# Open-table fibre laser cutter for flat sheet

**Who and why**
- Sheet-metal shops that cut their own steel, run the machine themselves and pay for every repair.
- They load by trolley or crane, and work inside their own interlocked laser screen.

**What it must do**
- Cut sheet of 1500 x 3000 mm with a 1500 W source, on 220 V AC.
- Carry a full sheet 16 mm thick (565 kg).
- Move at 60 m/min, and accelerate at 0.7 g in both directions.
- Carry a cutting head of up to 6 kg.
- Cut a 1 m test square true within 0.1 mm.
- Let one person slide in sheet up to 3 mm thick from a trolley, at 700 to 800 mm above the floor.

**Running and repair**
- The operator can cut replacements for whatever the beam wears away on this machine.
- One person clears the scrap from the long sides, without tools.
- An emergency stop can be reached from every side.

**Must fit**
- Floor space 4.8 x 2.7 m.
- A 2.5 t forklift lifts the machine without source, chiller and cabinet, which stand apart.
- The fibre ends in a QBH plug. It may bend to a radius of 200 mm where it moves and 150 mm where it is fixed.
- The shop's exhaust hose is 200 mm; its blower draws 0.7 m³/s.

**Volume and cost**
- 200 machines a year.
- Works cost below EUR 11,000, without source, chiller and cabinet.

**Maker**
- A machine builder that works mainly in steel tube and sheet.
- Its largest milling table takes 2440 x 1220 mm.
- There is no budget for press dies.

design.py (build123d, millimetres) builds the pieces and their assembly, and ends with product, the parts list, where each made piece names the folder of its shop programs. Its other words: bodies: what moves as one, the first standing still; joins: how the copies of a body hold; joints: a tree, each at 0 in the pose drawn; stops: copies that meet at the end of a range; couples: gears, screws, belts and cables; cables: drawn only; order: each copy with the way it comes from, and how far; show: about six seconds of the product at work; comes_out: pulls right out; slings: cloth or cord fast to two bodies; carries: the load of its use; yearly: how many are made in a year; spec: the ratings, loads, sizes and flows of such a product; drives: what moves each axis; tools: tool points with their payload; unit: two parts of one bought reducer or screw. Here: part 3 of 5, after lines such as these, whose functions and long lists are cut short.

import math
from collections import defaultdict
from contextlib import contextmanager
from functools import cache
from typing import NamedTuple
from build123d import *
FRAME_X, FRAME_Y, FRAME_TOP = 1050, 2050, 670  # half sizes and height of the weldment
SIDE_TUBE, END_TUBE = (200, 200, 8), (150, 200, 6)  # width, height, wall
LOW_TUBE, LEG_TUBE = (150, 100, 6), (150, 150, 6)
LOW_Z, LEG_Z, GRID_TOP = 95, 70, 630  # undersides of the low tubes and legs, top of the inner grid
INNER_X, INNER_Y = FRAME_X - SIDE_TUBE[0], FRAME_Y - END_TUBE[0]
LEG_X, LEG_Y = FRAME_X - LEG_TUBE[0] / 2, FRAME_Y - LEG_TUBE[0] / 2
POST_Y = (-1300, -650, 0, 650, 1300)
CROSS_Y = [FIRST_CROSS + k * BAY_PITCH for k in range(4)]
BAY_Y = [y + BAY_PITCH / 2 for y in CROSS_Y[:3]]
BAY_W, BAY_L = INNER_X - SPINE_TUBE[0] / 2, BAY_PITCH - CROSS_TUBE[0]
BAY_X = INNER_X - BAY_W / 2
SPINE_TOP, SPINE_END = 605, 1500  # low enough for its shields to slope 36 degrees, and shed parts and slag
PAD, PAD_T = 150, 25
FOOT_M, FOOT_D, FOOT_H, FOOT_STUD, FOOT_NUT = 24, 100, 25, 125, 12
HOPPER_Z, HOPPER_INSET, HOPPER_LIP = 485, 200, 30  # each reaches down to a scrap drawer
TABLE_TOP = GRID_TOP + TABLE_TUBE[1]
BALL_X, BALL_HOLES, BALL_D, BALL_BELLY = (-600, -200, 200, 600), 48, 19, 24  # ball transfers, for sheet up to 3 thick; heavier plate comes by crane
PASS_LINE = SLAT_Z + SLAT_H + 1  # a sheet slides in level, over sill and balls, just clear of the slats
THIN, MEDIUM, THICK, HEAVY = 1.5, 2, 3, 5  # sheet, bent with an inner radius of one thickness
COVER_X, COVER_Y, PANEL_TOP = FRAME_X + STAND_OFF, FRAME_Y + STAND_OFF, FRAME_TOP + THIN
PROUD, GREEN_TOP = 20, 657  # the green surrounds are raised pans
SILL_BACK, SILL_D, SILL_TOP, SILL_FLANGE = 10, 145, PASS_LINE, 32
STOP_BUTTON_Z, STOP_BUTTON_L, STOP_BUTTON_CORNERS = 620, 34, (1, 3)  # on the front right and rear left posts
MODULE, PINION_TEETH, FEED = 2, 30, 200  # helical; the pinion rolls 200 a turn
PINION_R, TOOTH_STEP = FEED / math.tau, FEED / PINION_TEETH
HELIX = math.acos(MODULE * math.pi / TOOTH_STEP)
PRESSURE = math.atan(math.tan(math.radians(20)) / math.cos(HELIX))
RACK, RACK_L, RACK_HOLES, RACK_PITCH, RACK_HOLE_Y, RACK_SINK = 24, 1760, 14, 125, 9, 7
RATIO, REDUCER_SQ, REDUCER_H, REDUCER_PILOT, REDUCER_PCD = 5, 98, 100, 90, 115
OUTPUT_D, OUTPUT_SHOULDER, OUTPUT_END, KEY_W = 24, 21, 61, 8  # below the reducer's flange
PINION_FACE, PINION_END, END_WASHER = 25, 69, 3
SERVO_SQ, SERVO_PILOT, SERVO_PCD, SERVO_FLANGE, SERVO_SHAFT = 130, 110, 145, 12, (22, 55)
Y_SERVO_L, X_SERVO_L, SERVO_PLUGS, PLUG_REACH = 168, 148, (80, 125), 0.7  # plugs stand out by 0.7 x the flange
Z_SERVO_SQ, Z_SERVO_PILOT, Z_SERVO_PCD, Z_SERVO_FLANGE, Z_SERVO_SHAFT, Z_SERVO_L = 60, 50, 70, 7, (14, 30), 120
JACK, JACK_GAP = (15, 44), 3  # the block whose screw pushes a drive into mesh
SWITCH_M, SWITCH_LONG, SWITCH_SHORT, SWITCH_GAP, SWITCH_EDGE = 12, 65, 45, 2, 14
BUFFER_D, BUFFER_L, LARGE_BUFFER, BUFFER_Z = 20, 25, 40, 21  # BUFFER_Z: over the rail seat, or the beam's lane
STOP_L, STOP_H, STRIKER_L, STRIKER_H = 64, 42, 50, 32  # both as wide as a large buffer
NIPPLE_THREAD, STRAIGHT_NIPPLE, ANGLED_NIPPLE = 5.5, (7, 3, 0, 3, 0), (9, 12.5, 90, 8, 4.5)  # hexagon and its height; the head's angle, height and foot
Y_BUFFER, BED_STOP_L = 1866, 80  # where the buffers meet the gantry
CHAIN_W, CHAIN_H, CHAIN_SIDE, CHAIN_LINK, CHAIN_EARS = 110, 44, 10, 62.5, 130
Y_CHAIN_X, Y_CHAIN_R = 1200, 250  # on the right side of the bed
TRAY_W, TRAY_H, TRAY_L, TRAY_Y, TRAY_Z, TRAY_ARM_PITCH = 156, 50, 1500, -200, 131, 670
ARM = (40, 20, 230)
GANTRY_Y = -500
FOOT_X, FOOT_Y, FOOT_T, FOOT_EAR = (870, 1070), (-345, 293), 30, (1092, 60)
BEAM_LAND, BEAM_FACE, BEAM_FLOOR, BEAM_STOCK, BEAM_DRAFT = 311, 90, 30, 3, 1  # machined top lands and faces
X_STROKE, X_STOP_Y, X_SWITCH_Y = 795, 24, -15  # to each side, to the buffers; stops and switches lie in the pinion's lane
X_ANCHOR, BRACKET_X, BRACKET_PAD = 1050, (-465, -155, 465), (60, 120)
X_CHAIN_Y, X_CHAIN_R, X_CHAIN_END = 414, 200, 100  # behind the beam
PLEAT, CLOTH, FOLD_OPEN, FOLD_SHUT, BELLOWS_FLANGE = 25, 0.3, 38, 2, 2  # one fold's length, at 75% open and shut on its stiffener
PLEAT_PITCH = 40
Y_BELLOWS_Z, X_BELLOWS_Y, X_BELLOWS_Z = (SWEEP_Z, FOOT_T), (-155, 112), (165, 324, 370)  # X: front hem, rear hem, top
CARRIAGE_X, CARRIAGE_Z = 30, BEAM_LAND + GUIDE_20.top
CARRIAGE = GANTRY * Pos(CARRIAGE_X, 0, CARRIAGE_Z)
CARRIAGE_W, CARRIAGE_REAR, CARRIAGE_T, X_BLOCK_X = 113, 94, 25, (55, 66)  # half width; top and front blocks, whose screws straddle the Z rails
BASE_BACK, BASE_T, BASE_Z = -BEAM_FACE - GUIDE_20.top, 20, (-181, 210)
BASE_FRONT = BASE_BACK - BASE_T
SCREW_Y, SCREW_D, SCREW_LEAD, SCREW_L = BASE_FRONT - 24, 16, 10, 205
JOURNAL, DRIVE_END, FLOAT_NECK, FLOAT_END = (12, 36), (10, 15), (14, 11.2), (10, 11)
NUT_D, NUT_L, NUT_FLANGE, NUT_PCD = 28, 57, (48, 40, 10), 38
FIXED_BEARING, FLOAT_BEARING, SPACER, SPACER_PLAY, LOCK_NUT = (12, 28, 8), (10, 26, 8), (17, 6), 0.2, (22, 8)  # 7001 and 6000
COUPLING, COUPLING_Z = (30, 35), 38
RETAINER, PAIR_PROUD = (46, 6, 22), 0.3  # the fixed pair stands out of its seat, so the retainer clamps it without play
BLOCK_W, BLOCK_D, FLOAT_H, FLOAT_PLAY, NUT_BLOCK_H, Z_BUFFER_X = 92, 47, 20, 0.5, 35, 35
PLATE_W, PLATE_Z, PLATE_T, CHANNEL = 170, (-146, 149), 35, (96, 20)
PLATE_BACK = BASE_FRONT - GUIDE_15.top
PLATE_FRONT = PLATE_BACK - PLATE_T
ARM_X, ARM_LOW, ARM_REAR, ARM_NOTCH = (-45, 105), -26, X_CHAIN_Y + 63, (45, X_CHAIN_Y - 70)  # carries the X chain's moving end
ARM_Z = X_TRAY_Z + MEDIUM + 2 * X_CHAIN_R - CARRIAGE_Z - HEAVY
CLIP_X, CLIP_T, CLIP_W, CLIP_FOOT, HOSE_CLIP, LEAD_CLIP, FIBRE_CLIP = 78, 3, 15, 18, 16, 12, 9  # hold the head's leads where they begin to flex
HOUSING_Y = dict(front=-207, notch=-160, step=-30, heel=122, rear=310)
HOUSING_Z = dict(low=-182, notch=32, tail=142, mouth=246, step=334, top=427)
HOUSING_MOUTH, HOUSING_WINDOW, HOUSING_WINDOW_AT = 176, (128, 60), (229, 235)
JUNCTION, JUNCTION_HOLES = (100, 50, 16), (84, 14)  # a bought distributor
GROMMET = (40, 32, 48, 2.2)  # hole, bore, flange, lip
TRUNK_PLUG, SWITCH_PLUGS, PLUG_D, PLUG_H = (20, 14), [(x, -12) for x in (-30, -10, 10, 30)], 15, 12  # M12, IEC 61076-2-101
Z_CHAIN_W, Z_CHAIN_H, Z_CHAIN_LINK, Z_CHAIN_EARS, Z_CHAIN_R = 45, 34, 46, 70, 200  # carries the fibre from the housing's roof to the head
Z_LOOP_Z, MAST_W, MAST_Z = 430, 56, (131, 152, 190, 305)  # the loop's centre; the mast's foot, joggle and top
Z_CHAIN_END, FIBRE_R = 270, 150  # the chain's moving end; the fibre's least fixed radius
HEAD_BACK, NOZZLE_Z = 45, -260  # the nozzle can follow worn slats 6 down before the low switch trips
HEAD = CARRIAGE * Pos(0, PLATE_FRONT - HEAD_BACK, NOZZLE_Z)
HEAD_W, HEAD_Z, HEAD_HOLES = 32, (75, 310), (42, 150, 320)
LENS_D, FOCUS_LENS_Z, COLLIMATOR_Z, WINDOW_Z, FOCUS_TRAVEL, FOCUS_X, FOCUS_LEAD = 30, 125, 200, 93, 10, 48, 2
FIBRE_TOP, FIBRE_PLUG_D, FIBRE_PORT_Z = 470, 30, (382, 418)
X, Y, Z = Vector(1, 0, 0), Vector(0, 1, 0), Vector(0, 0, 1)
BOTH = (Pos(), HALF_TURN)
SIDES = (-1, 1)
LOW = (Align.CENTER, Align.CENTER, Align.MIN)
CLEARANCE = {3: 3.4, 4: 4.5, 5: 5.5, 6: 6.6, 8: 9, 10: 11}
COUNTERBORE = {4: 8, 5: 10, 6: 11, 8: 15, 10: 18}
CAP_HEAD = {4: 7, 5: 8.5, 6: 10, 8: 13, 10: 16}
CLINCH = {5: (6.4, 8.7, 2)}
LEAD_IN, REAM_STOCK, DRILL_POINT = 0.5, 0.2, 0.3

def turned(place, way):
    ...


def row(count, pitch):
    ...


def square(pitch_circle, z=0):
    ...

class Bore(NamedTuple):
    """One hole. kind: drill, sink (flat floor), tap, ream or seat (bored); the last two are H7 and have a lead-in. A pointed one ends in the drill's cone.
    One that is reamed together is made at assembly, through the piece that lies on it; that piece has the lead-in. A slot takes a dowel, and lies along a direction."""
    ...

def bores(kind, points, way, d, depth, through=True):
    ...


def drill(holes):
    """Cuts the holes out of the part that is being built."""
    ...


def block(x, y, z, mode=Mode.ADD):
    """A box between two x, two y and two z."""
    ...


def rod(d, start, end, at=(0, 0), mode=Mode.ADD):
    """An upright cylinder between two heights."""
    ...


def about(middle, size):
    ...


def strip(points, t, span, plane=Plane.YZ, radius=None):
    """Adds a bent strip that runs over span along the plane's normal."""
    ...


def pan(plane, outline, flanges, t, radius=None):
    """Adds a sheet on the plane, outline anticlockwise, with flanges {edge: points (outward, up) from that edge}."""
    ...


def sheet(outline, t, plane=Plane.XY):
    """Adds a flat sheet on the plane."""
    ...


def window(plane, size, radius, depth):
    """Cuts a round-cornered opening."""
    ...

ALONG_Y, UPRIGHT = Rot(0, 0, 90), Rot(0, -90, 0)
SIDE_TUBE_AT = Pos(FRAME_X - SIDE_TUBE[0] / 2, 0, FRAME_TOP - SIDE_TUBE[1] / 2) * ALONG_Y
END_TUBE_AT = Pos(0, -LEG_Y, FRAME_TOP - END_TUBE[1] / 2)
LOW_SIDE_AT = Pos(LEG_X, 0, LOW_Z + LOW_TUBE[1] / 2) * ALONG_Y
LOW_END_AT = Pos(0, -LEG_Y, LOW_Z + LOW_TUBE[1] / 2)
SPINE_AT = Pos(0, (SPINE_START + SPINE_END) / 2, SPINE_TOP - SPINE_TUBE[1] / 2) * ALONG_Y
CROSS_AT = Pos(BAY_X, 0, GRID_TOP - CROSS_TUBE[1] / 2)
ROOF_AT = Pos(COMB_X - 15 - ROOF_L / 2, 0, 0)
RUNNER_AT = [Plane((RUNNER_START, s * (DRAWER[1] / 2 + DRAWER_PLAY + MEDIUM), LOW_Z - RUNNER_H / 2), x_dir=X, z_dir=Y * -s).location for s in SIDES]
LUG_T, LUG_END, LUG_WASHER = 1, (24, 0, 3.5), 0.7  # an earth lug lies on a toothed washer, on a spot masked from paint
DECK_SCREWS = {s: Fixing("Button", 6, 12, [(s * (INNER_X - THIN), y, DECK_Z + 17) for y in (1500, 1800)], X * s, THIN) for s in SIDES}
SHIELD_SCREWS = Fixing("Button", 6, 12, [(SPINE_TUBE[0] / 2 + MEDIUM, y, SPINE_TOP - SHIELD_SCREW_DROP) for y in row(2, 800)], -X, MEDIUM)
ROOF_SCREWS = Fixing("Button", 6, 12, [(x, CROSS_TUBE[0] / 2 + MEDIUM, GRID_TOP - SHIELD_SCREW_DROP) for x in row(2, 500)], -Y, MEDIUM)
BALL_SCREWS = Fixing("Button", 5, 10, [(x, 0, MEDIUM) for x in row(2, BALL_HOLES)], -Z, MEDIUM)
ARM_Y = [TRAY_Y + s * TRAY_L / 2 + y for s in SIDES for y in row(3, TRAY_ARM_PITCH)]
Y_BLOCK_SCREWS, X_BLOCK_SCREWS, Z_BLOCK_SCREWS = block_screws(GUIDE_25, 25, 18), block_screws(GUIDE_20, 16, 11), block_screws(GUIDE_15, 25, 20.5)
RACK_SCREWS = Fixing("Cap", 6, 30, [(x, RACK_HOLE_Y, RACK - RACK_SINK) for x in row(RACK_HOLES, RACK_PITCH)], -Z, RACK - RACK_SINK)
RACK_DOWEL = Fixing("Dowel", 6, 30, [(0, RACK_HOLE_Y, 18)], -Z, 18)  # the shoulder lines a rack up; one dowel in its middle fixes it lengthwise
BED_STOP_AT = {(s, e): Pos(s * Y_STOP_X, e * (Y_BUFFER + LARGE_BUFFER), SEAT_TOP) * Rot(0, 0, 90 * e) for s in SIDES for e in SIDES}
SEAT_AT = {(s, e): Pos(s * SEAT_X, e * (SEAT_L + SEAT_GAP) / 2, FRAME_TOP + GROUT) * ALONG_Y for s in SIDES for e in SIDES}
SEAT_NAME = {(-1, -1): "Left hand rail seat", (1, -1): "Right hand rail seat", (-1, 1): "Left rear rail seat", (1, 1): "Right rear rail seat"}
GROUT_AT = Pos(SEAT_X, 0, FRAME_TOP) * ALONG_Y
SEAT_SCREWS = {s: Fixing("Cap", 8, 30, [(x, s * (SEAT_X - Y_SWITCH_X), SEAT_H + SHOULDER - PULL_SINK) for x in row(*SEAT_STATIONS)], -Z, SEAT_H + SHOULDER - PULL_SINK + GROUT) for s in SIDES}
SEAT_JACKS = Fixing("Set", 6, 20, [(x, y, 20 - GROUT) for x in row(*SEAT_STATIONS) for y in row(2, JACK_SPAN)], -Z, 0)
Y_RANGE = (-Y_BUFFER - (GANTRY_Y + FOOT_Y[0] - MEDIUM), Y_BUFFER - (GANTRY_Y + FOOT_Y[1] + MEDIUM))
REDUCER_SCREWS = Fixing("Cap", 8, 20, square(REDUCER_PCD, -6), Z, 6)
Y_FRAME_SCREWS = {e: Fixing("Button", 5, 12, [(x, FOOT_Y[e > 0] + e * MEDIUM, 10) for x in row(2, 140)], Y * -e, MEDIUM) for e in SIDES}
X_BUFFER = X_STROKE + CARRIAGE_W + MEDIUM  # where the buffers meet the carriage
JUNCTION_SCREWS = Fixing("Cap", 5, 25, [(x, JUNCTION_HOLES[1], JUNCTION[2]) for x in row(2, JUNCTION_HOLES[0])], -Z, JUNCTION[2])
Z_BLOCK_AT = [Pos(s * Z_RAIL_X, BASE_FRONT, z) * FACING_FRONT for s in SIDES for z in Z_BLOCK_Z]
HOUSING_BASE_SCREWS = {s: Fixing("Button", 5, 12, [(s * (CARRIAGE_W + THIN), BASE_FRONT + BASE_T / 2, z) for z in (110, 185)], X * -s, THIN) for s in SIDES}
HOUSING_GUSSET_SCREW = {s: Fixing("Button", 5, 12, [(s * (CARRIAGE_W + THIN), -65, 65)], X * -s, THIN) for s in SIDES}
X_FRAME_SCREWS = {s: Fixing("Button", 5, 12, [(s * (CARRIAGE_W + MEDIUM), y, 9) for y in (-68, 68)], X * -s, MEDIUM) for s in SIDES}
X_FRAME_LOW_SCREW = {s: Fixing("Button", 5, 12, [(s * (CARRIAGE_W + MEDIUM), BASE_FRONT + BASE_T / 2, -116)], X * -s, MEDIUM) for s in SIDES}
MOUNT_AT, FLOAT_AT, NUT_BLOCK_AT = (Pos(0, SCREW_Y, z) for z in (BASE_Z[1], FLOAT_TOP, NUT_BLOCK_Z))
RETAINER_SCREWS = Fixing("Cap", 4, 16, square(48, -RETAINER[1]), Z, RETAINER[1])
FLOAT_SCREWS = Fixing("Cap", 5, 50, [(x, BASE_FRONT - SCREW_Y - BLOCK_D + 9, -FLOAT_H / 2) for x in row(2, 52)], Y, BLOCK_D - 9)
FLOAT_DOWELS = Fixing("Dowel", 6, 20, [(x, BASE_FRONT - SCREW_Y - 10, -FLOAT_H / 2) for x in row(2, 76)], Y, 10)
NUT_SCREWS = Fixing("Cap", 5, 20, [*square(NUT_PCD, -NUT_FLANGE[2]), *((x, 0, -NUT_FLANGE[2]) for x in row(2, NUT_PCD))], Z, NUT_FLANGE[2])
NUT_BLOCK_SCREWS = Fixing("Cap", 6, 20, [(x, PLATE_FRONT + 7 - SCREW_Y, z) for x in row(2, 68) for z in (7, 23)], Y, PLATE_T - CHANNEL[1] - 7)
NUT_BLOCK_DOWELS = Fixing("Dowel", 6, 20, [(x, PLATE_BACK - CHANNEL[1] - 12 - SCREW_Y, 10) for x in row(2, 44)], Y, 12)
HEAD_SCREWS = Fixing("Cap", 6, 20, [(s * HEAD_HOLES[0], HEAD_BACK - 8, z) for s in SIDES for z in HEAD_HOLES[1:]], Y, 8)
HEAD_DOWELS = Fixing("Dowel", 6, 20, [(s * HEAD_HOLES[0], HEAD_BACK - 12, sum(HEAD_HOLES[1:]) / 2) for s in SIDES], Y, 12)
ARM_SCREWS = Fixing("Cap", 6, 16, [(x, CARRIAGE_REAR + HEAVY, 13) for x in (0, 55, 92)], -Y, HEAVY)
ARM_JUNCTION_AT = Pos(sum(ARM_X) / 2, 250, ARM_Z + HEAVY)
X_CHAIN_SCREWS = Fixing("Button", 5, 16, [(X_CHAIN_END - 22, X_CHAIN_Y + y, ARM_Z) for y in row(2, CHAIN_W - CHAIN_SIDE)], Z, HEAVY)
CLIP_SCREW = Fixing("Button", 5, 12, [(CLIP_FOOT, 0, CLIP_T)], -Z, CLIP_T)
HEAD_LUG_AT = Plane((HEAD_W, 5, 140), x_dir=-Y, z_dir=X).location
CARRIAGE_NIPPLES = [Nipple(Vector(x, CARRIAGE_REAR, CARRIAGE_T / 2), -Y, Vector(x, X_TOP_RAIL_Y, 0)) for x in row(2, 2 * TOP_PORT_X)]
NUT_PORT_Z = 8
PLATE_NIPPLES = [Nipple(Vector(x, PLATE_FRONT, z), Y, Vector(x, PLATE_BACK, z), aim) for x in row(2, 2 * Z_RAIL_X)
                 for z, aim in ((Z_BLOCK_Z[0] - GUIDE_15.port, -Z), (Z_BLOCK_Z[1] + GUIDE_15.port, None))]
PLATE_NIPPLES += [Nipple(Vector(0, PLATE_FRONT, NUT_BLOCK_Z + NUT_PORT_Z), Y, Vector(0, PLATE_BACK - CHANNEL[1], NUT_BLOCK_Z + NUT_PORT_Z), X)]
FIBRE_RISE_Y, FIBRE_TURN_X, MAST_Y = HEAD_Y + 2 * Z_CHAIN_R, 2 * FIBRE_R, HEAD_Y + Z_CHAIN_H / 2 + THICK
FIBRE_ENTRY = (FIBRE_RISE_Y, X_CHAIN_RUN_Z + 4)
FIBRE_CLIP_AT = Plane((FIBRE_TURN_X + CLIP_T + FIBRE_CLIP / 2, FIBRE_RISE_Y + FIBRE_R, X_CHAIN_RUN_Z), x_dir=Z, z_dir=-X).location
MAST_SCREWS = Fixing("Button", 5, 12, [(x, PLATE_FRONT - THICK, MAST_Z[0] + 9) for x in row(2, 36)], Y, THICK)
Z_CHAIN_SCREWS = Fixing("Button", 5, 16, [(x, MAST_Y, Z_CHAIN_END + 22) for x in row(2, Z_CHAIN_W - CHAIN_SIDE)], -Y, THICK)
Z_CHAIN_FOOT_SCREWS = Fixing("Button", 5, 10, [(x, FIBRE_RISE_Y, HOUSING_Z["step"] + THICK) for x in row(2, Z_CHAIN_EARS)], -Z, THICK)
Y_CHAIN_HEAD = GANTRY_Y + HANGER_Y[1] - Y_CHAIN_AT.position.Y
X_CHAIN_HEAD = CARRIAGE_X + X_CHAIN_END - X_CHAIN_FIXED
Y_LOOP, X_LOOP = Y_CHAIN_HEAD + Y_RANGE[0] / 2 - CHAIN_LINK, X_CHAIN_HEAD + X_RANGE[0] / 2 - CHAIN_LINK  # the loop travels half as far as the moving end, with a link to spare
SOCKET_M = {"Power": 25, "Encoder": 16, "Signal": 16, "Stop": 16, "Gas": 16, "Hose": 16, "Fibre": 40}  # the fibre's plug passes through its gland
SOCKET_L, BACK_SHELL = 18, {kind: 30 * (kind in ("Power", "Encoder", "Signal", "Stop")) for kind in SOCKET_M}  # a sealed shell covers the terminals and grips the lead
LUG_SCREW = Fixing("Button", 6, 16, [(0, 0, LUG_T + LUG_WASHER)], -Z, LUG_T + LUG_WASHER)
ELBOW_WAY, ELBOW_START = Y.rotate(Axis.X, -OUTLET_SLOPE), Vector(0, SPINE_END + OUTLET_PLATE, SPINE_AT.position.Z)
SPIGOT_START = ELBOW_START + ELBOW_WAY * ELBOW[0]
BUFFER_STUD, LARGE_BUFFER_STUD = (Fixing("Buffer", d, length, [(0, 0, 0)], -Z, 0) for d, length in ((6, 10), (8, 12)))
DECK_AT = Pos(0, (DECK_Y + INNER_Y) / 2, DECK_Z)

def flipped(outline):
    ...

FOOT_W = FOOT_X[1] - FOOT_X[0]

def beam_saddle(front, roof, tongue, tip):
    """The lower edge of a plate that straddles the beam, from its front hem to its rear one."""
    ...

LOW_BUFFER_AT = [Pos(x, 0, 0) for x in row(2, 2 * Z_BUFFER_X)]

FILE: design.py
FLOAT_FACES = (BASE_FRONT - SCREW_Y - BLOCK_D, BASE_FRONT - SCREW_Y)
FLOAT_HOLES = [
    *bores("seat", [(0, 0, -FLOAT_H)], Z, FLOAT_BEARING[1], FLOAT_BEARING[2] + 2 * FLOAT_PLAY, False),  # a 6000, free to slide as the screw warms
    *bores("drill", [(0, 0, -FLOAT_H)], Z, RETAINER[2], FLOAT_H),
    *FLOAT_SCREWS.clear(BLOCK_D - FLOAT_SCREWS.grip), *BUFFER_STUD.on(*LOW_BUFFER_AT).tapped(FLOAT_H), *RETAINER_SCREWS.on(Pos(0, 0, -FLOAT_H)).tapped(),
    *FLOAT_DOWELS.located(),
]


def make_lower_bearing_block():
    with BuildPart() as holder:
        block(about(0, BLOCK_W), FLOAT_FACES, (-FLOAT_H, 0))
        drill(FLOAT_HOLES)
    return holder.part


NUT_BLOCK_FACES = (PLATE_BACK - CHANNEL[1] - SCREW_Y, NUT_FLANGE[1] / 2)
NUT_BLOCK_HOLES = bores("seat", [(0, 0, 0)], Z, NUT_D, NUT_BLOCK_H) + NUT_SCREWS.tapped() + NUT_BLOCK_SCREWS.tapped() + NUT_BLOCK_DOWELS.reamed()
NUT_BLOCK_HOLES += bores("drill", [(0, NUT_BLOCK_FACES[0], NUT_PORT_Z)], Y, 3, 1 - NUT_BLOCK_FACES[0] - NUT_D / 2)  # grease for the nut


def make_nut_block():
    """Also meets the Z buffers, and trips the Z switches."""
    with BuildPart() as holder:
        block(about(0, BLOCK_W), NUT_BLOCK_FACES, (0, NUT_BLOCK_H))
        drill(NUT_BLOCK_HOLES)
    return holder.part


PLATE_HOLES = [
    *Z_BLOCK_SCREWS.on(*Z_BLOCK_AT).clear(PLATE_T - Z_BLOCK_SCREWS.grip),
    *NUT_BLOCK_SCREWS.on(NUT_BLOCK_AT).clear(PLATE_T - CHANNEL[1] - NUT_BLOCK_SCREWS.grip),
    *HEAD_SCREWS.on(CARRIAGE.inverse() * HEAD).tapped(PLATE_T - CHANNEL[1]), *HEAD_DOWELS.on(CARRIAGE.inverse() * HEAD).reamed(),
    *NUT_BLOCK_DOWELS.on(NUT_BLOCK_AT).located(PLATE_T - CHANNEL[1]), *MAST_SCREWS.tapped(PLATE_T - CHANNEL[1]),
    *(hole for nipple in PLATE_NIPPLES for hole in nipple.holes()),
]


def make_head_plate():
    with BuildPart() as plate:
        block(about(0, PLATE_W), (PLATE_FRONT, PLATE_BACK), PLATE_Z)
        block(about(0, CHANNEL[0]), (PLATE_BACK - CHANNEL[1], PLATE_BACK), PLATE_Z, Mode.SUBTRACT)  # room for the screw
        drill(PLATE_HOLES)
    return plate.part


def make_x_bellows_frame():
    outline = [*beam_saddle(BASE_BACK + 9, BEAM_LAND + RACK + 3, about(X_STOP_Y, LARGE_BUFFER), CARRIAGE_Z - STRIKER_H), (X_BELLOWS_Y[0], X_BELLOWS_Z[2])]
    with BuildPart() as frame:
        sheet([(y, z - CARRIAGE_Z) for y, z in outline], MEDIUM, Plane.YZ)
        drill([hole for f in (X_FRAME_SCREWS[1], X_FRAME_LOW_SCREW[1]) for hole in f.on(Pos(-CARRIAGE_W, 0, 0)).clear()])
    return frame.part

def make_chain_arm():
    """Its leg reaches down past the top rail, 8 off the beam, to guard the X pinion; its outrigger holds the fibre's turn"""
    back, (left, right), clip = CARRIAGE_REAR + HEAVY, ARM_X, FIBRE_CLIP_AT.position
    tip = [(clip.X + HEAVY, y) for y in about(clip.Y, 60)]
    outline = [(left, back), (right, back), (right, HOUSING_Y["rear"] + 10), *tip, (right, ARM_REAR), (ARM_NOTCH[0], ARM_REAR), ARM_NOTCH, (left, ARM_NOTCH[1])]  # the notch is room for the loop
    with BuildPart() as arm:
        pan(Plane.XY.offset(ARM_Z), outline, {0: [(0, ARM_LOW - ARM_Z)], 3: [(0, clip.Z + CLIP_FOOT + 14 - ARM_Z)]}, HEAVY)
        drill(ARM_SCREWS.clear() + X_CHAIN_SCREWS.clear())
        drill([hole for f in (JUNCTION_SCREWS.on(ARM_JUNCTION_AT), CLIP_SCREW.on(FIBRE_CLIP_AT)) for hole in f.pierced(CLINCH[5][0], HEAVY)])
        drill(bores("drill", [(0, back, CARRIAGE_T + JACK[0] / 2)], -Y, 10, HEAVY))  # for the jack screw's key
        drill(bores("drill", [nipple.mouth for nipple in CARRIAGE_NIPPLES], Y, 16, HEAVY))  # for the grease gun
    return arm.part


def make_fibre_mast():
    """Carries the Z chain's moving end straight over the fibre's plug"""
    with BuildPart() as mast:
        strip(list(zip((PLATE_FRONT, PLATE_FRONT, MAST_Y, MAST_Y), MAST_Z)), THICK, about(0, MAST_W))
        drill(MAST_SCREWS.clear() + Z_CHAIN_SCREWS.clear(d=CLEARANCE[5]))
    return mast.part


HOUSING_ROOF = [(HOUSING_Y[y], HOUSING_Z[z]) for y, z in (("rear", "step"), ("step", "step"), ("step", "top"), ("front", "top"), ("front", "low"))]


def make_housing_band():
    with BuildPart() as band:
        strip([(HOUSING_Y["rear"], ARM_Z + HEAVY + 3), *HOUSING_ROOF], THIN, about(0, 2 * CARRIAGE_W))
        for face, width, top in (("front", HOUSING_MOUTH, HOUSING_Z["mouth"]), ("rear", HOUSING_MOUTH, ARM_Z + 100)):
            window(Plane((0, HOUSING_Y[face], top - 300), x_dir=X, z_dir=Y), (width, 600), 8, 2 * THIN)
        drill(bores("drill", [(0, FIBRE_RISE_Y, HOUSING_Z["step"])], -Z, GROMMET[1], THIN) + Z_CHAIN_FOOT_SCREWS.pierced(CLINCH[5][0], THIN))
    return band.part


def make_housing_cheek():
    low = [(HOUSING_Y[y], HOUSING_Z[z]) for y, z in (("notch", "low"), ("notch", "notch"), ("heel", "notch"), ("heel", "tail"), ("rear", "tail"))]
    with BuildPart() as cheek:
        sheet([*HOUSING_ROOF, *low], THIN, Plane.YZ)
        window(Plane.YZ * Pos(*HOUSING_WINDOW_AT), HOUSING_WINDOW, 6, 2 * THIN)
        drill([hole for f in (HOUSING_BASE_SCREWS[1], HOUSING_GUSSET_SCREW[1]) for hole in f.on(Pos(-CARRIAGE_W, 0, 0)).clear()])
    return cheek.part


def make_right_housing_cheek():
    """The fibre enters through it"""
    with BuildPart() as cheek:
        add(make_housing_cheek())
        drill(bores("drill", [(0, *FIBRE_ENTRY)], X, GROMMET[0], THIN))
    return cheek.part


# ================================================================ bought: guides and drives
def rail_section(guide, play=0):
    w, n, h = guide.width / 2 + play, 0.365 * guide.width + play, guide.height
    half = [(w, -play), (w, h * 0.45), (n, h * 0.58), (n, h * 0.68), (w, h * 0.8), (w, h * 0.95 + play), (w - h * 0.05, h + play)]
    return Plane.YZ * Face(Wire.make_polygon([*half, *flipped(half)]))


def make_rail(guide, length, screws):
    with BuildPart() as rail:
        extrude(rail_section(guide), amount=length / 2, both=True)
        with Locations(*((x, 0, guide.height) for x, _, _ in screws.at)):
            CounterBoreHole(guide.hole / 2, guide.head / 2, guide.sink)
    return rail.part


def make_guide_block(guide, screws):
    with BuildPart() as runner:
        block(about(0, guide.steel_l), about(0, guide.block_w), (guide.gap, guide.top))
        chamfer(runner.edges().filter_by(Axis.X).group_by(Axis.Z)[-1], 0.6)
        block(about(0, guide.block_l), about(0, guide.block_w - 1.5), (guide.gap, guide.top - 1.5))  # end caps and wipers
        for x in row(2, 2 * guide.port):  # a grease port with its seal; the unused one is shut
            rod(8, guide.top - 2, guide.top, (x, 0))
            rod(2, guide.top - 4, guide.top, (x, 0), Mode.SUBTRACT)
        extrude(rail_section(guide, 0.1), amount=guide.block_l, both=True, mode=Mode.SUBTRACT)
        drill(bores("sink", screws.deeper(screws.grip), -Z, guide.thread, guide.deep))
    return runner.part


BACKLASH = 0.3


def make_rack():
    """Back on y = 0, teeth toward +y, a gap at x = 0 half way up."""
    line, slope = RACK - MODULE, math.tan(PRESSURE)
    root, tip = (TOOTH_STEP / 4 + depth * slope for depth in (-1.25 * MODULE, MODULE))
    gaps = [p for x in row(round(RACK_L / TOOTH_STEP) + 3, TOOTH_STEP) for p in ((x - tip, RACK), (x - root, line - 1.25 * MODULE), (x + root, line - 1.25 * MODULE), (x + tip, RACK))]
    lean = Vector(math.tan(HELIX), 0, 1) * RACK
    with BuildPart() as rack:
        add(Solid.extrude(Pos(-lean.X / 2, 0, 0) * Face(Wire.make_polygon([(gaps[0][0], 0), *gaps, (gaps[-1][0], 0)])), lean))
        block(about(0, RACK_L), (0, RACK), (0, RACK), Mode.INTERSECT)
        drill(RACK_SCREWS.clear(RACK_SINK) + bores("ream", RACK_DOWEL.deeper(RACK_DOWEL.grip - RACK), -Z, RACK_DOWEL.d, RACK))
    return rack.part


def keyed(d, span, mode=Mode.ADD):
    """A shaft with its key (DIN 6885), or the bore for it."""
    rod(d, *span, mode=mode)
    block((0, d / 2 + 3), about(0, KEY_W), span, mode)


def make_pinion():
    """Below the reducer's flange; a tooth points to -x at the rack's middle height."""
    base = PINION_R * math.cos(PRESSURE)
    involute = lambda r: math.tan(math.acos(base / r)) - math.acos(base / r)
    flank = [(r, (TOOTH_STEP / 2 - BACKLASH) / PINION_R / 2 + involute(PINION_R) - involute(max(r, base))) for r in (PINION_R + k * MODULE for k in (-1.25, -0.1, 1))]
    twist = math.degrees(math.tan(HELIX) / PINION_R)
    edges, teeth = [], []
    for k in range(PINION_TEETH):
        middle = 180 + 360 * k / PINION_TEETH - twist * (RACK / 2 - 1)
        teeth.append([[Vector(r, 0, -PINION_END).rotate(Axis.Z, middle + s * math.degrees(a)) for r, a in flank[::-s]] for s in SIDES])
    for (rise, fall), (after, _) in zip(teeth, teeth[1:] + teeth[:1]):
        edges += [Edge.make_three_point_arc(*rise), Edge.make_line(rise[-1], fall[0]), Edge.make_three_point_arc(*fall), Edge.make_line(fall[-1], after[0])]
    with BuildPart() as pinion:
        add(Solid.extrude_linear_with_rotation(Face(Wire(edges)), (0, 0, -PINION_END), (0, 0, PINION_FACE), twist * PINION_FACE))
        rod(44, PINION_FACE - PINION_END, -OUTPUT_SHOULDER)
        keyed(OUTPUT_D, (-PINION_END, -OUTPUT_SHOULDER), Mode.SUBTRACT)
        rod(36, -PINION_END, -OUTPUT_END - 0.5, mode=Mode.SUBTRACT)
    return pinion.part


def flange(size, corner, span):
    with BuildSketch(Plane.XY.offset(span[0])) as outline:
        Rectangle(size, size)
        chamfer(outline.vertices(), corner)
    extrude(outline.sketch, amount=span[1] - span[0])


def make_reducer_case():
    """Its flange lies on z = 0."""
    with BuildPart() as case:
        flange(REDUCER_SQ, 6, (0, 20))
        rod(REDUCER_SQ - 4, 20, REDUCER_H - 25)
        flange(SERVO_SQ, 8, (REDUCER_H - 25, REDUCER_H))
        rod(REDUCER_PILOT - 0.02, -5, 0)
        rod(60, 2 - OUTPUT_SHOULDER, 0)
        rod(SERVO_PILOT, REDUCER_H - 7, REDUCER_H, mode=Mode.SUBTRACT)
        rod(30.1, -OUTPUT_SHOULDER, 20, mode=Mode.SUBTRACT)
        rod(60.1, 20, REDUCER_H, mode=Mode.SUBTRACT)
        drill(bores("sink", REDUCER_SCREWS.deeper(REDUCER_SCREWS.grip), Z, 8, 17) + bores("sink", square(SERVO_PCD, REDUCER_H), -Z, 8, 17))
    return case.part


SUN_D = 20


def make_reducer_output():
    with BuildPart() as shaft:
        keyed(OUTPUT_D, (-OUTPUT_END, -OUTPUT_SHOULDER))
        rod(30, -OUTPUT_SHOULDER, 21)
        rod(60, 20.5, 39)  # planet carrier
        rod(SUN_D + 0.2, 24, 39, mode=Mode.SUBTRACT)
        rod(8, -OUTPUT_END, 20 - OUTPUT_END, mode=Mode.SUBTRACT)
    return shaft.part


def make_reducer_input():
    with BuildPart() as hub:
        rod(60, 39.2, REDUCER_H - 15)
        rod(SUN_D, 24.2, 40)
        keyed(SERVO_SHAFT[0], (REDUCER_H - SERVO_SHAFT[1], REDUCER_H), Mode.SUBTRACT)
    return hub.part


def make_servo_case(size, pilot, screws, length, shaft, plugs):
    """Its flange lies on z = 0; the plugs for power and encoder stand toward -x."""
    with BuildPart() as case:
        flange(size, size / 16, (0, screws.grip))
        flange(size, 0.33 * size, (screws.grip, 0.85 * length))
        rod(0.8 * size, 0.85 * length, length)  # encoder
        rod(pilot - 0.02, -round(size / 22), 0)
        for z in plugs:
            block((-PLUG_REACH * size, 0), about(0, size / 4), about(z, size / 4))
        rod(shaft[0] + 0.1, -size, 0.8 * length, mode=Mode.SUBTRACT)
        rod(size / 2 + 1, 2 * screws.grip - 0.5, 0.7 * length + 0.5, mode=Mode.SUBTRACT)
        drill(screws.clear())
    return case.part


def make_servo_rotor(size, screws, length, shaft, key):
    with BuildPart() as rotor:
        rod(shaft[0], -shaft[1], 0.78 * length)
        rod(size / 2, 2 * screws.grip, 0.7 * length)
        if key:
            keyed(shaft[0], (-shaft[1], -15))
    return rotor.part


Z_SERVO_PLUGS = (40, 92)


def make_ball_screw():
    """Hangs from its shoulder on z = 0."""
    with BuildPart() as screw:
        rod(SCREW_D, -SCREW_L, 0)
        rod(JOURNAL[0], 0, JOURNAL[1])
        rod(DRIVE_END[0], JOURNAL[1], JOURNAL[1] + DRIVE_END[1])
        neck = -SCREW_L - FLOAT_NECK[1]
        rod(FLOAT_NECK[0], neck, -SCREW_L)
        rod(FLOAT_END[0], neck - FLOAT_END[1], neck)
        chamfer([screw.edges().sort_by(Axis.Z)[k] for k in (0, -1)], LEAD_IN)
        with BuildSketch(Plane.XY.offset(neck - FLOAT_BEARING[2])):  # DIN 471 groove
            Circle(FLOAT_END[0])
            Circle(9.6 / 2, mode=Mode.SUBTRACT)
        extrude(amount=-1.1, mode=Mode.SUBTRACT)
    return screw.part


def make_ball_nut():
    d, flats, t = NUT_FLANGE
    with BuildPart() as nut:
        rod(d, -t, 0)
        block(about(0, d), about(0, flats), (-t, 0), Mode.INTERSECT)
        rod(NUT_D - 0.02, 0, NUT_L - t)
        rod(SCREW_D + 0.4, -t, NUT_L, mode=Mode.SUBTRACT)
        drill(NUT_SCREWS.clear() + bores("drill", [(0, 0, NUT_PORT_Z)], -Y, 2, NUT_D))
    return nut.part


def make_ring(bore, outside, width):
    with BuildPart() as ring:
        rod(outside, 0, width)
        rod(bore, 0, width, mode=Mode.SUBTRACT)
    return ring.part


def make_bearing_ring(bearing, outer):
    bore, outside, width = bearing
    split = bore + 0.32 * (outside - bore)
    return make_ring(split + 0.1, outside, width) if outer else make_ring(bore, split, width)


def make_circlip():
    with BuildPart() as clip:
        add(make_ring(9.6, 14.5, 1))
        block((0, 10), about(0, 1.5), (0, 1), Mode.SUBTRACT)
    return clip.part


def make_coupling():
    d, length = COUPLING
    with BuildPart() as coupling:
        for z in (0, length - 12):
            rod(d, z, z + 12)
        rod(d - 4, 0, length)
        rod(DRIVE_END[0], 0, length, mode=Mode.SUBTRACT)
        rod(Z_SERVO_SHAFT[0], length / 2 - 3, length, mode=Mode.SUBTRACT)
    return coupling.part


# ================================================================ bought: bellows and chains
def pleated(plane, length, section, screws):
    """Cloth along the plane's normal; section(a, b) is the outline between the depths a and b below the crests. A flange has holes for the heads of its frame's screws."""
    folds = 2 * round(length / PLEAT_PITCH)
    stations = [(0, 0, PLEAT), (BELLOWS_FLANGE, 0, PLEAT)]
    stations += [(3 + k * (length - 6) / folds, k % 2 * (PLEAT - CLOTH), k % 2 * (PLEAT - CLOTH) + CLOTH) for k in range(folds + 1)]
    stations += [(length - BELLOWS_FLANGE, 0, PLEAT), (length, 0, PLEAT)]
    with BuildPart() as bellows:
        add(Solid.make_loft([plane.offset(at) * Wire.make_polygon(section(a, b)) for at, a, b in stations], ruled=True))
        drill([Bore("drill", Vector(at), -f.way, COUNTERBORE[6], 2 * BELLOWS_FLANGE) for f in screws for at in f.at])
    return bellows.part


def arch(left, right, left_hem, right_hem, top):
    edge = lambda d: [(left + d, left_hem), (left + d, top - d), (right - d, top - d), (right - d, right_hem)]
    return lambda a, b: edge(a) + edge(b)[::-1]


Y_BELLOWS_END = COVER_Y - SILL_BACK - THIN
Y_FOLDS = math.ceil((Y_BELLOWS_END - Y_BUFFER + Y_RANGE[1] - Y_RANGE[0]) / FOLD_OPEN)  # 88, which shut to 180 in a room of 227
X_FOLDS = math.ceil((X_ANCHOR - X_BUFFER + 2 * X_STROKE) / FOLD_OPEN)  # 46, which shut to 96 in a room of 140
X_BELLOWS_START = {-1: -X_ANCHOR, 1: CARRIAGE_X + CARRIAGE_W + MEDIUM}


def make_y_bellows(end):
    """From its frame on the gantry along -y to the corner cap."""
    length = Y_BELLOWS_END - end * (GANTRY_Y + FOOT_Y[end > 0]) - MEDIUM
    return pleated(Plane.XZ, length, arch(*about(0, FOOT_W), Y_BELLOWS_Z[0], *Y_BELLOWS_Z), [Y_FRAME_SCREWS[-1].on(Pos(0, MEDIUM - FOOT_Y[0], 0))])


def make_x_bellows(side):
    carriage = Pos(CARRIAGE_X - X_BELLOWS_START[side], 0, CARRIAGE_Z)
    length = X_ANCHOR - side * CARRIAGE_X - CARRIAGE_W - MEDIUM
    return pleated(Plane.YZ, length, arch(*X_BELLOWS_Y, *X_BELLOWS_Z), [f[side].on(carriage) for f in (X_FRAME_SCREWS, X_FRAME_LOW_SCREW)])


class Chain(NamedTuple):
    """loop and head: the x of the loop's centre and of the moving end; way: its screws point up (1) or down (-1). One that stands has a flange for a foot."""
    radius: float
    loop: float
    head: float
    way: int
    width: float = CHAIN_W
    height: float = CHAIN_H
    link: float = CHAIN_LINK
    ears: float = CHAIN_EARS
    stands: bool = False

    def head_holes(self):
        return bores("sink", [(self.head - 22, y, 2 * self.radius + self.height * (self.way < 0)) for y in row(2, self.width - CHAIN_SIDE)], Z * self.way, 5, 14)


@cache
def whole_chain(sizes):
    """Two link strands with crossbars: out from the fixed end, round the loop, and back to the moving end."""
    radius, loop, head, _, width, height, link, ears, stands = sizes
    h = height / 2
    path = Wire([Edge.make_line((0, h), (loop, h)), Edge.make_three_point_arc((loop, h), (loop - radius, h + radius), (loop, h + 2 * radius)), Edge.make_line((loop, h + 2 * radius), (head, h + 2 * radius))])
    links = round(path.length / link)
    pins = [Location(path.position_at((k + 0.5) / links), math.degrees(math.atan2(*tuple(path.tangent_at((k + 0.5) / links))[1::-1]))) for k in range(links)]
    with BuildPart() as chain:
        with BuildSketch(Plane.XZ.offset(-width / 2), Plane.XZ.offset(width / 2 - CHAIN_SIDE)):
            with BuildLine():
                Polyline((loop, 0), (0, 0), (0, height), (loop, height))
                Polyline((loop, 2 * radius), (head, 2 * radius), (head, 2 * radius + height), (loop, 2 * radius + height))
                for r in (radius - h, radius + h):
                    CenterArc((loop, h + radius), r, 90, 180)
            make_face()
        extrude(amount=CHAIN_SIDE)
        with BuildSketch(Plane.XZ):
            with Locations(*pins), Locations((0, h - 2.5), (0, 2.5 - h)):
                Rectangle(22, 4)
        extrude(amount=width / 2 - CHAIN_SIDE, both=True)
        with BuildSketch(Plane.XZ.offset(-width / 2 - 1), Plane.XZ.offset(width / 2)):
            with Locations(*pins[1:-1]):
                Circle(9)
        extrude(amount=1)
        if stands:
            for s in SIDES:
                block((-THICK, 0), (s * width / 2, s * (ears / 2 + 8)), (0, height))
            drill(bores("drill", [(0, y, h) for y in row(2, ears)], -X, CLEARANCE[5], THICK))
        else:
            block((-45, -5), about(0, ears + 16), (0, THICK))
            drill(bores("drill", [(-25, y, 0) for y in row(2, ears)], Z, CLEARANCE[6], THICK))
        drill(sizes.head_holes())
    return chain.part


Y_CHAIN = Chain(Y_CHAIN_R, Y_LOOP, Y_CHAIN_HEAD, -1)
X_CHAIN = Chain(X_CHAIN_R, X_LOOP, X_CHAIN_HEAD, 1)
Z_CHAIN = Chain(Z_CHAIN_R, HOUSING_Z["step"] - Z_LOOP_Z, HOUSING_Z["step"] - Z_CHAIN_END, 1, Z_CHAIN_W, Z_CHAIN_H, Z_CHAIN_LINK, Z_CHAIN_EARS, stands=True)


def make_chain_run(chain, moving):
    """The run at the fixed end, or the loop and the other run."""
    with BuildPart() as run:
        add(whole_chain(chain))
        split(bisect_by=Plane.XY.offset(chain.height + (0.6 if moving else 0.1)), keep=Keep.TOP if moving else Keep.BOTTOM)
    return run.part


# ================================================================ bought: cutting head
CARRIER, FOCUS_BOX, FOCUS_SERVO_Z, PORT_L = (40, 30), (66, 20, 165, 305), (232, 302), 12
HEAD_PORTS = {"gas": (-1, 0, 81), "water in": (-1, -7, 245), "water out": (-1, 15, 245), "height": (1, -12, 112)}  # side, y, z


def make_head_body():
    side, half, low, high = FOCUS_BOX
    with BuildPart() as body:
        block(about(0, 2 * HEAD_W), (-HEAD_W, HEAD_BACK), HEAD_Z)
        chamfer(body.edges().filter_by(Axis.Z).group_by(Axis.Y)[0], 5)
        block(about(0, 2 * HEAD_HOLES[0] + 20), (HEAD_BACK - HEAD_SCREWS.grip, HEAD_BACK), (HEAD_HOLES[1] - 15, HEAD_HOLES[2] + 15))
        block((0, side), about(0, 2 * half), (low, high))  # focus drive
        rod(44, 30, HEAD_Z[0])  # capacitive sensor body
        rod(40, HEAD_Z[1], HEAD_Z[1] + 60)  # QBH socket
        for s, y, z in HEAD_PORTS.values():
            with Locations((s * (HEAD_W + PORT_L / 2), y, z)):
                Cylinder(6, PORT_L, rotation=(0, 90, 0))
        rod(LENS_D - 4, 30, HEAD_Z[1], mode=Mode.SUBTRACT)
        rod(20, HEAD_Z[1], HEAD_Z[1] + 60, mode=Mode.SUBTRACT)
        rod(LENS_D, *about(FOCUS_LENS_Z, 8), mode=Mode.SUBTRACT)
        rod(CARRIER[0] + 0.1, *about(COLLIMATOR_Z, CARRIER[1] + 2 * FOCUS_TRAVEL), mode=Mode.SUBTRACT)
        block((0, FOCUS_X), about(0, 12.1), about(COLLIMATOR_Z, 40), Mode.SUBTRACT)
        block((HEAD_W + 1, side - 3), about(0, 2 * half - 6), (low + 3, high - 3), Mode.SUBTRACT)
        block(about(0, 44), (-HEAD_W, 22), about(WINDOW_Z, 16), Mode.SUBTRACT)
        gas, water_in, water_out = (Vector(-HEAD_W - PORT_L, *HEAD_PORTS[name][1:]) for name in ("gas", "water in", "water out"))
        jacket = PORT_L + 10
        drill(bores("drill", [gas], X, 5, HEAD_W + PORT_L) + bores("drill", [water_in, water_out], X, 4, jacket + 3))  # gas goes in under the window
        drill(bores("drill", [water_in + X * jacket], Y, 3, (water_out - water_in).Y))
        drill(HEAD_SCREWS.clear() + HEAD_DOWELS.located(HEAD_SCREWS.grip) + bores("sink", [HEAD_LUG_AT.position], -X, LUG_SCREW.d, 16))
    return body.part


def make_window_drawer():
    with BuildPart() as drawer:
        block(about(0, 44), (-HEAD_W, 22), about(WINDOW_Z, 16))
        block(about(0, 52), (-HEAD_W - 6, -HEAD_W), about(WINDOW_Z, 24))
        rod(LENS_D - 4, *about(WINDOW_Z, 16), mode=Mode.SUBTRACT)
        rod(LENS_D, *about(WINDOW_Z, 4), mode=Mode.SUBTRACT)
    return drawer.part


def make_lens(thickness, crown):
    with BuildPart() as lens:
        with BuildSketch(Plane.XZ):
            with BuildLine():
                r, h = LENS_D / 2, thickness / 2
                Polyline((r - 2, h), (r, h), (r, -h), (0, -h), (0, h + crown))
                TangentArc((0, h + crown), (r - 2, h), tangent=(1, 0)) if crown else Line((0, h), (r - 2, h))
            make_face()
        revolve(axis=Axis.Z)
    return lens.part


def make_lens_carrier():
    with BuildPart() as carrier:
        rod(CARRIER[0], *about(0, CARRIER[1]))
        block((0, FOCUS_X + 9), about(0, 12), about(0, 12))
        rod(LENS_D - 4, *about(0, CARRIER[1]), mode=Mode.SUBTRACT)
        rod(LENS_D, *about(0, 8), mode=Mode.SUBTRACT)
        rod(6.2, -6, 6, (FOCUS_X, 0), Mode.SUBTRACT)
    return carrier.part


def make_focus_servo():
    with BuildPart() as servo:
        flange(28, 3, FOCUS_SERVO_Z)
        rod(6.1, FOCUS_SERVO_Z[0], FOCUS_SERVO_Z[1] - 15, mode=Mode.SUBTRACT)
    return servo.part


def make_focus_screw():
    with BuildPart() as screw:
        rod(6, FOCUS_BOX[2] + 4, FOCUS_SERVO_Z[1] - 16)
        rod(14, FOCUS_SERVO_Z[0] - 12, FOCUS_SERVO_Z[0] - 1)  # coupling
    return screw.part


def make_turned(*half):
    """A round piece from the points (radius, height) of its section."""
    with BuildPart() as part:
        with BuildSketch(Plane.XZ):
            Polygon(*half, align=None)
        revolve(axis=Axis.Z)
    return part.part


def make_nozzle():
    return make_turned((0.75, 0), (2.5, 0), (14, 10), (14, 15), (4, 15))


def make_ceramic_ring():
    return make_turned((4, 15), (14, 15), (16, 20), (16, 30), (7, 30))


FIBRE_PORTS = [Vector(-FIBRE_PLUG_D / 2 - PORT_L, 0, z) for z in FIBRE_PORT_Z]


def make_fibre_plug():
    """The QBH, with two water nipples and the jacket between them."""
    top, r, (low, high) = HEAD_Z[1] + 60, FIBRE_PLUG_D / 2, FIBRE_PORTS
    with BuildPart() as plug:
        add(make_turned((0, COLLIMATOR_Z + 100), (10, COLLIMATOR_Z + 100), (10, top), (r, top), (r, top + 60), (7, FIBRE_TOP), (0, FIBRE_TOP)))
        with Locations(*(Plane(port, z_dir=X) for port in FIBRE_PORTS)):
            Cylinder(5, PORT_L + 2, align=LOW)
        drill(bores("drill", FIBRE_PORTS, X, 4, PORT_L + 8) + bores("drill", [low + X * (PORT_L + 6)], Z, 4, (high - low).Z))
    return plug.part


# ================================================================ bought: small parts
def hexagon(across, span, mode=Mode.ADD):
    with BuildSketch(Plane.XY.offset(span[0])) as outline:
        RegularPolygon(across / 2, 6, major_radius=False)
    extrude(outline.sketch, amount=span[1] - span[0], mode=mode)


@cache
def make_screw(head, d, length):
    with BuildPart() as screw:
        rod(d, -length, 0)
        if head == "Cap":
            rod(CAP_HEAD[d], 0, d)
            hexagon(round(0.8 * d), (0.45 * d, d), Mode.SUBTRACT)
        elif head == "Button":
            r, top = {5: 4.75, 6: 5.25}[d], 0.55 * d
            rod(2 * r, 0, 0.2 * d)
            with Locations((0, 0, 0.2 * d)):
                Cone(r, 0.45 * d, top - 0.2 * d, align=LOW)
            hexagon(d - 2, (0.2 * d, top), Mode.SUBTRACT)
        elif head == "Set":
            hexagon(d / 2, (-d / 2, 0), Mode.SUBTRACT)
    return screw.part


def make_dowel(d, length):
    with BuildPart() as dowel:
        rod(d, 0, length)
        chamfer(dowel.edges().filter_by(GeomType.CIRCLE), d / 10)
    return dowel.part


def make_nut(d, across, height):
    with BuildPart() as nut:
        hexagon(across, (0, height))
        rod(d, 0, height, mode=Mode.SUBTRACT)
    return nut.part


def make_clinch_nut():
    shank, d, height = CLINCH[5]
    return make_turned((2.5, -0.9), (shank / 2, -0.9), (shank / 2, 0), (d / 2, 0), (d / 2, height), (2.5, height))


def make_weld_boss():
    return make_turned((0, 0), (10, 0), (10, 1.5), (5, 1.5), (5, PROUD - THIN), (3, PROUD - THIN), (3, 4), (0, 4))


def make_levelling_foot():
    return make_turned((0, 0), (FOOT_D / 2, 0), (FOOT_D / 2, FOOT_H / 2), (FOOT_M, FOOT_H), (FOOT_M / 2, FOOT_H), (FOOT_M / 2, FOOT_STUD), (0, FOOT_STUD))


def make_buffer(d, length, stud):
    return make_turned((0, -stud.length), (stud.d / 2, -stud.length), (stud.d / 2, 0), (d / 2, 0), (d / 2, length), (0, length))


def make_nipple(across, body, angle, height, foot):
    """DIN 71412, M6; an angled head points to +x."""
    along = Z.rotate(Axis.Y, angle)
    head = Plane((0, 0, height), x_dir=X.rotate(Axis.Y, angle), z_dir=along)
    with BuildPart() as nipple:
        rod(6, -NIPPLE_THREAD, 0)
        chamfer(nipple.edges().group_by(Axis.Z)[0], 0.6)
        with BuildSketch():
            RegularPolygon(across / 2, 6, major_radius=False, rotation=30)
        extrude(amount=body)
        with BuildSketch(Plane(head.origin, x_dir=head.x_dir, z_dir=-Y)):
            Polygon((0, 0), *((r, foot + z) for r, z in ((3, -foot), (3, 0), (2.45, 1.4), (2.45, 2.8), (3.25, 3.8), (3.25, 4.9), (1.6, 7.5), (0, 7.5))), align=None)
        revolve(axis=Axis(head.origin, along))
        with Locations(head.offset(foot + 7.5)):
            Cylinder(1, 1, mode=Mode.SUBTRACT)
            with Locations((0, 0, -0.9)):
                Sphere(0.9)  # the ball that closes it
        rod(2.5, -NIPPLE_THREAD, height, mode=Mode.SUBTRACT)
    return nipple.part


def make_distributor():
    with BuildPart() as box:
        with BuildSketch():
            RectangleRounded(*JUNCTION[:2], 4)
        extrude(amount=JUNCTION[2])
        for at in (TRUNK_PLUG, *SWITCH_PLUGS):
            rod(PLUG_D, JUNCTION[2], JUNCTION[2] + PLUG_H, at)
        drill(JUNCTION_SCREWS.clear())
    return box.part


def make_switch(length):
    """Its sensing face lies on z = 0."""
    return make_turned((0, 0), (SWITCH_M / 2, 0), (SWITCH_M / 2, length - 2), (4, length), (0, length))


def make_ball_transfer():
    """Its belly sinks into the table's end; its housing slopes up to the ball."""
    centre = PASS_LINE - TABLE_TOP - BALL_D / 2
    with BuildPart() as unit:
        with BuildSketch():
            Circle(18)
            SlotCenterToCenter(BALL_HOLES, 14)
        extrude(amount=MEDIUM)
        add(make_turned((0, -8), (BALL_BELLY / 2, -8), (BALL_BELLY / 2, 0), (18, 0), (18, MEDIUM), (9, centre + 4.5), (0, centre + 4.5)))
        with Locations((0, 0, centre)):
            Sphere(BALL_D / 2)
        drill(BALL_SCREWS.clear(d=CLEARANCE[5]))
    return unit.part


def make_socket(kind, bore=0):
    """Its collar bears on z = 0, its thread points down through the plate; behind that, an electric one has its shell and gland."""
    r, end = SOCKET_M[kind] / 2, -SOCKET_L - BACK_SHELL[kind]
    back = [(bore, end), (r - 3, end), (r - 1.5, end + 4), (r - 1.5, -SOCKET_L)] if BACK_SHELL[kind] else [(bore, end)]
    return make_turned(*back, (r, -SOCKET_L), (r, 0), (r + 3, 0), (r + 3, 3), (r - 1, 3), (r - 1, 18), (r - 3, 18), (r - 3, 6), (bore, 6))


def make_earth_lug():
    length, _, axis = LUG_END
    with BuildPart() as lug:
        rod(12, 0, LUG_T)
        block((0, length / 2 + 2), about(0, 6), (0, LUG_T))
        with Locations((length * 3 / 4, 0, axis)):
            Cylinder(axis - 0.3, length / 2, rotation=(0, 90, 0))
        rod(CLEARANCE[6], 0, LUG_T, mode=Mode.SUBTRACT)
    return lug.part


def make_grommet():
    """For a sheet from z = 0 up."""
    hole, bore, rim = (d / 2 for d in GROMMET[:3])
    low, high = -GROMMET[3], MEDIUM + GROMMET[3]
    return make_turned((bore, low), (rim, low), (rim, 0), (hole, 0), (hole, MEDIUM), (rim, MEDIUM), (rim, high), (bore, high))


def make_clip(bundle):
    """A rubber-lined band; its foot lies on z = 0."""
    with BuildPart() as clip:
        with BuildSketch(Plane.XZ):
            Rectangle(CLIP_FOOT + 6, CLIP_T, align=Align.MIN)
            with Locations((0, CLIP_T + bundle / 2)):
                Circle(bundle / 2 + CLIP_T)
                Circle(bundle / 2, mode=Mode.SUBTRACT)
        extrude(amount=CLIP_W / 2, both=True)
        drill(CLIP_SCREW.clear(d=CLEARANCE[5]))
    return clip.part


def make_stop_button():
    return make_turned((0, -STOP_BUTTON_L), (7.3, -STOP_BUTTON_L), (7.3, -9.5), (8, -9.5), (8, 0), (10, 0), (10, 5), (6, 5), (6, 13), (15, 13), (15, 22), (10, 27), (0, 27))


# ================================================================ order of assembly
# Every screw on gantry, carriage and slide, and of rails, racks and stops, goes in with medium-strength thread locker.
# Every guide block and the ball nut has a grease nipple outside the covers; the racks are brushed with the bellows peeled back. A central pump is left out
PLACES, BODIES, JOINS, ORDER = defaultdict(list), defaultdict(list, frame=[]), [], []
BENCHES, NAMED, DRAWERS = [ORDER], {}, {}


def copy_of(piece, place, body):
    PLACES[piece].append(place)
    BODIES[body].append(f"{piece}-{len(PLACES[piece])}")
    return BODIES[body][-1]


def step(names, way, travel):
    BENCHES[-1].append({"put": names, "from": [round(v, 4) for v in way], "travel": travel})


def put(piece, places, way=Z, travel=300, body="frame"):
    """Sets in one copy, or several that lie apart; gives their names."""
    names = [copy_of(piece, place, body) for place in (places if isinstance(places, list) else [places])]
    step(names, way, travel)
    return names if isinstance(places, list) else names[0]


def put_unit(parts, way=Z, travel=300):
    """Sets in the parts (piece, place, body) of one bought unit."""
    names = [copy_of(*part) for part in parts]
    step(names, way, travel)
    return names


def pointing(at, way):
    return Plane(Vector(at), z_dir=way).location


def screw(fixing, *places, body="frame"):
    f = fixing.on(*places or [Pos()])
    return put(f"{f.head} screw M{f.d}x{f.length}", [pointing(p, -f.way) for p in f.at], -f.way, f.length + 2, body)


def dowel(fixing, place, into, body):
    """m6 in H7: a light drive fit that only locates; the screws carry the load."""
    f = fixing.on(place)
    join("press", into, *put(f"Dowel {f.d}x{f.length}", [pointing(p, f.way) for p in f.at], -f.way, f.length + 10, body))


def clinch(fixing, place, t, into, body):
    f = fixing.on(place)
    join("press", into, *put("Clinch nut", [pointing(p, f.way) for p in f.deeper(f.grip + t)], f.way, 10, body))


def fit_nipples(nipples, place, body):
    for n in nipples:
        at = place * Plane(n.mouth, x_dir=n.aim, z_dir=-n.way).location
        put("Angled grease nipple" if n.aim else "Grease nipple", at, turned(at, Z), 20, body)


def fit_lug(place, body="frame"):
    out = turned(place, Z)
    put("Toothed washer", place, out, 20, body)
    put("Earth lug", place * Pos(0, 0, LUG_WASHER), out, 20, body)
    screw(LUG_SCREW, place, body=body)


def fit_socket(kind, place, wall):
    out = turned(place, Z)
    put(f"{kind} socket", place, out, SOCKET_L + BACK_SHELL[kind] + 10)
    put(f"Socket nut M{SOCKET_M[kind]}", pointing(place.position - out * wall, -out), -out, SOCKET_L + BACK_SHELL[kind] + 10)


def join(how, first, *others):
    JOINS.extend([first, other, how] for other in others)


@contextmanager
def aside(name, way=Z, travel=300):
    """What is put inside is built on a bench, then set in as one."""
    BENCHES.append([])
    yield
    steps = BENCHES.pop()
    BENCHES[-1].append({"group": name, "steps": steps})
    step(["@" + name], way, travel)

def weld_bed():
    """MAG fillet welds; the bed is then stress relieved, drilled for the seats, and painted."""
    on_end = lambda x, y, low, high, turn=Pos(): Pos(x, y, (low + high) / 2) * turn * UPRIGHT
    under = FRAME_TOP - SIDE_TUBE[1]
    lows, tops, legs, feet = [], [], [], []
    for side in BOTH:
        lows.append(put("Low side tube", side * LOW_SIDE_AT))
        legs.append(put("Leg", [side * on_end(LEG_X, s * LEG_Y, LEG_Z, under) for s in SIDES]))
        join("weld", lows[-1], *legs[-1])
        feet += [side * Pos(LEG_X, s * LEG_Y, LEG_Z - PAD_T) for s in SIDES]
        for leg, pad in zip(legs[-1], put("Foot pad", feet[-2:], -Z, 40)):
            join("weld", leg, pad)
    for k, side in enumerate(BOTH):
        join("weld", put("Low end tube", side * LOW_END_AT), legs[k][0], legs[1 - k][1])
    for tie in put("Tie tube", [Pos(0, y, LOW_END_AT.position.Z) for y in CROSS_Y[1:3]]):
        join("weld", tie, *lows)
    for k, side in enumerate(BOTH):
        posts = put("Post", [side * on_end(LEG_X, y, LOW_Z + LOW_TUBE[1], under, ALONG_Y) for y in POST_Y])
        tops.append(put("Side tube", side * SIDE_TUBE_AT))
        join("weld", lows[k], *posts)
        join("weld", tops[k], *legs[k], *posts)
    ends = put("End tube", [side * END_TUBE_AT for side in BOTH])
    for end in ends:
        join("weld", end, *tops)
    spine = put("Spine", SPINE_AT)
    outlet = pointing((0, SPINE_END, SPINE_AT.position.Z), Y)
    plate = put("Outlet plate", outlet)
    join("weld", put("Spine cap", pointing((0, -INNER_Y, SPINE_AT.position.Z), Y)), spine, ends[0])
    join("weld", spine, plate)
    elbow = put("Outlet elbow", Plane(ELBOW_START, x_dir=X.cross(ELBOW_WAY), z_dir=ELBOW_WAY).location)
    join("weld", elbow, plate, put("Outlet spigot", Plane(SPIGOT_START, x_dir=Z, z_dir=Y).location, Y, 500))
    for s, side, top, low in zip(SIDES[::-1], BOTH, tops, lows):
        NAMED["side tube", s] = top
        members = put("Cross member", [Pos(0, y, 0) * side * CROSS_AT for y in CROSS_Y])
        for member in members:
            join("weld", member, spine, top)
        for k, y in enumerate(BAY_Y):
            walls = (("end", 0, BAY_L, members[k]), ("end", 180, BAY_L, members[k + 1]), ("side", 90 * s, BAY_W, top), ("side", -90 * s, BAY_W, spine))
            plates = []
            for kind, angle, across, wall in walls:
                place = Pos(s * BAY_X, y, HOPPER_Z) * Rot(0, 0, angle) * Pos(0, -across / 2, 0)
                plates.append(put(f"Hopper {kind}", place, turned(place, Y), 60))
                join("weld", wall, plates[-1])
            NAMED["runners", s, k] = put("Drawer runner", [Pos(0, y, 0) * side * at for at in RUNNER_AT[::s]], X * s, 900)
            for runner, plate in zip(NAMED["runners", s, k], plates):
                join("weld", runner, low, plate)
        join("weld", top, *put("Bed stop", [BED_STOP_AT[s, e] for e in SIDES]))
    join("weld", lows[0], *put("Tray arm", [Pos(FRAME_X + ARM[2] / 2, y, TRAY_Z - ARM[1] / 2) for y in ARM_Y], X))
    with aside("feet", -Z, 100):
        put("Levelling foot", [Pos(at.position.X, at.position.Y, 0) for at in feet])
        put("Foot nut", [at * Pos(0, 0, -FOOT_NUT) for at in feet], Z, 100)
    for side in BOTH:
        for y in BAY_Y:
            put("Spine shield", Pos(0, y, 0) * side)
            screw(SHIELD_SCREWS, Pos(0, y, 0) * side)
        for y in CROSS_Y[1:3]:
            put("Cross shield", Pos(0, y, 0) * side * ROOF_AT)
            screw(ROOF_SCREWS, Pos(0, y, 0) * side * ROOF_AT)
    put("Rear deck", DECK_AT)
    for s in SIDES:
        screw(DECK_SCREWS[s])


def fit_seats():
    """On the levelled bed, the four halves are jacked into one plane and the shoulders into line, to 0.02 a metre and 0.01 at the joints, by level and straightedge.
    A gauge bar in the racks' screw holes spaces each pair. When the grout has cured, the pull screws are tightened."""
    for s, side in zip(SIDES[::-1], BOTH):
        seats = []
        for e in SIDES:
            with aside(SEAT_NAME[s, e] + " with jack screws"):
                seats.append(put(SEAT_NAME[s, e], SEAT_AT[s, e]))
                screw(SEAT_JACKS, SEAT_AT[s, e])
            screw(SEAT_SCREWS[s], SEAT_AT[s, e])
        grout = copy_of("Grout", side * GROUT_AT, "frame")
        ORDER.append({"put": [grout], "in_place": "poured"})
        join("glue", grout, NAMED["side tube", s], *seats)
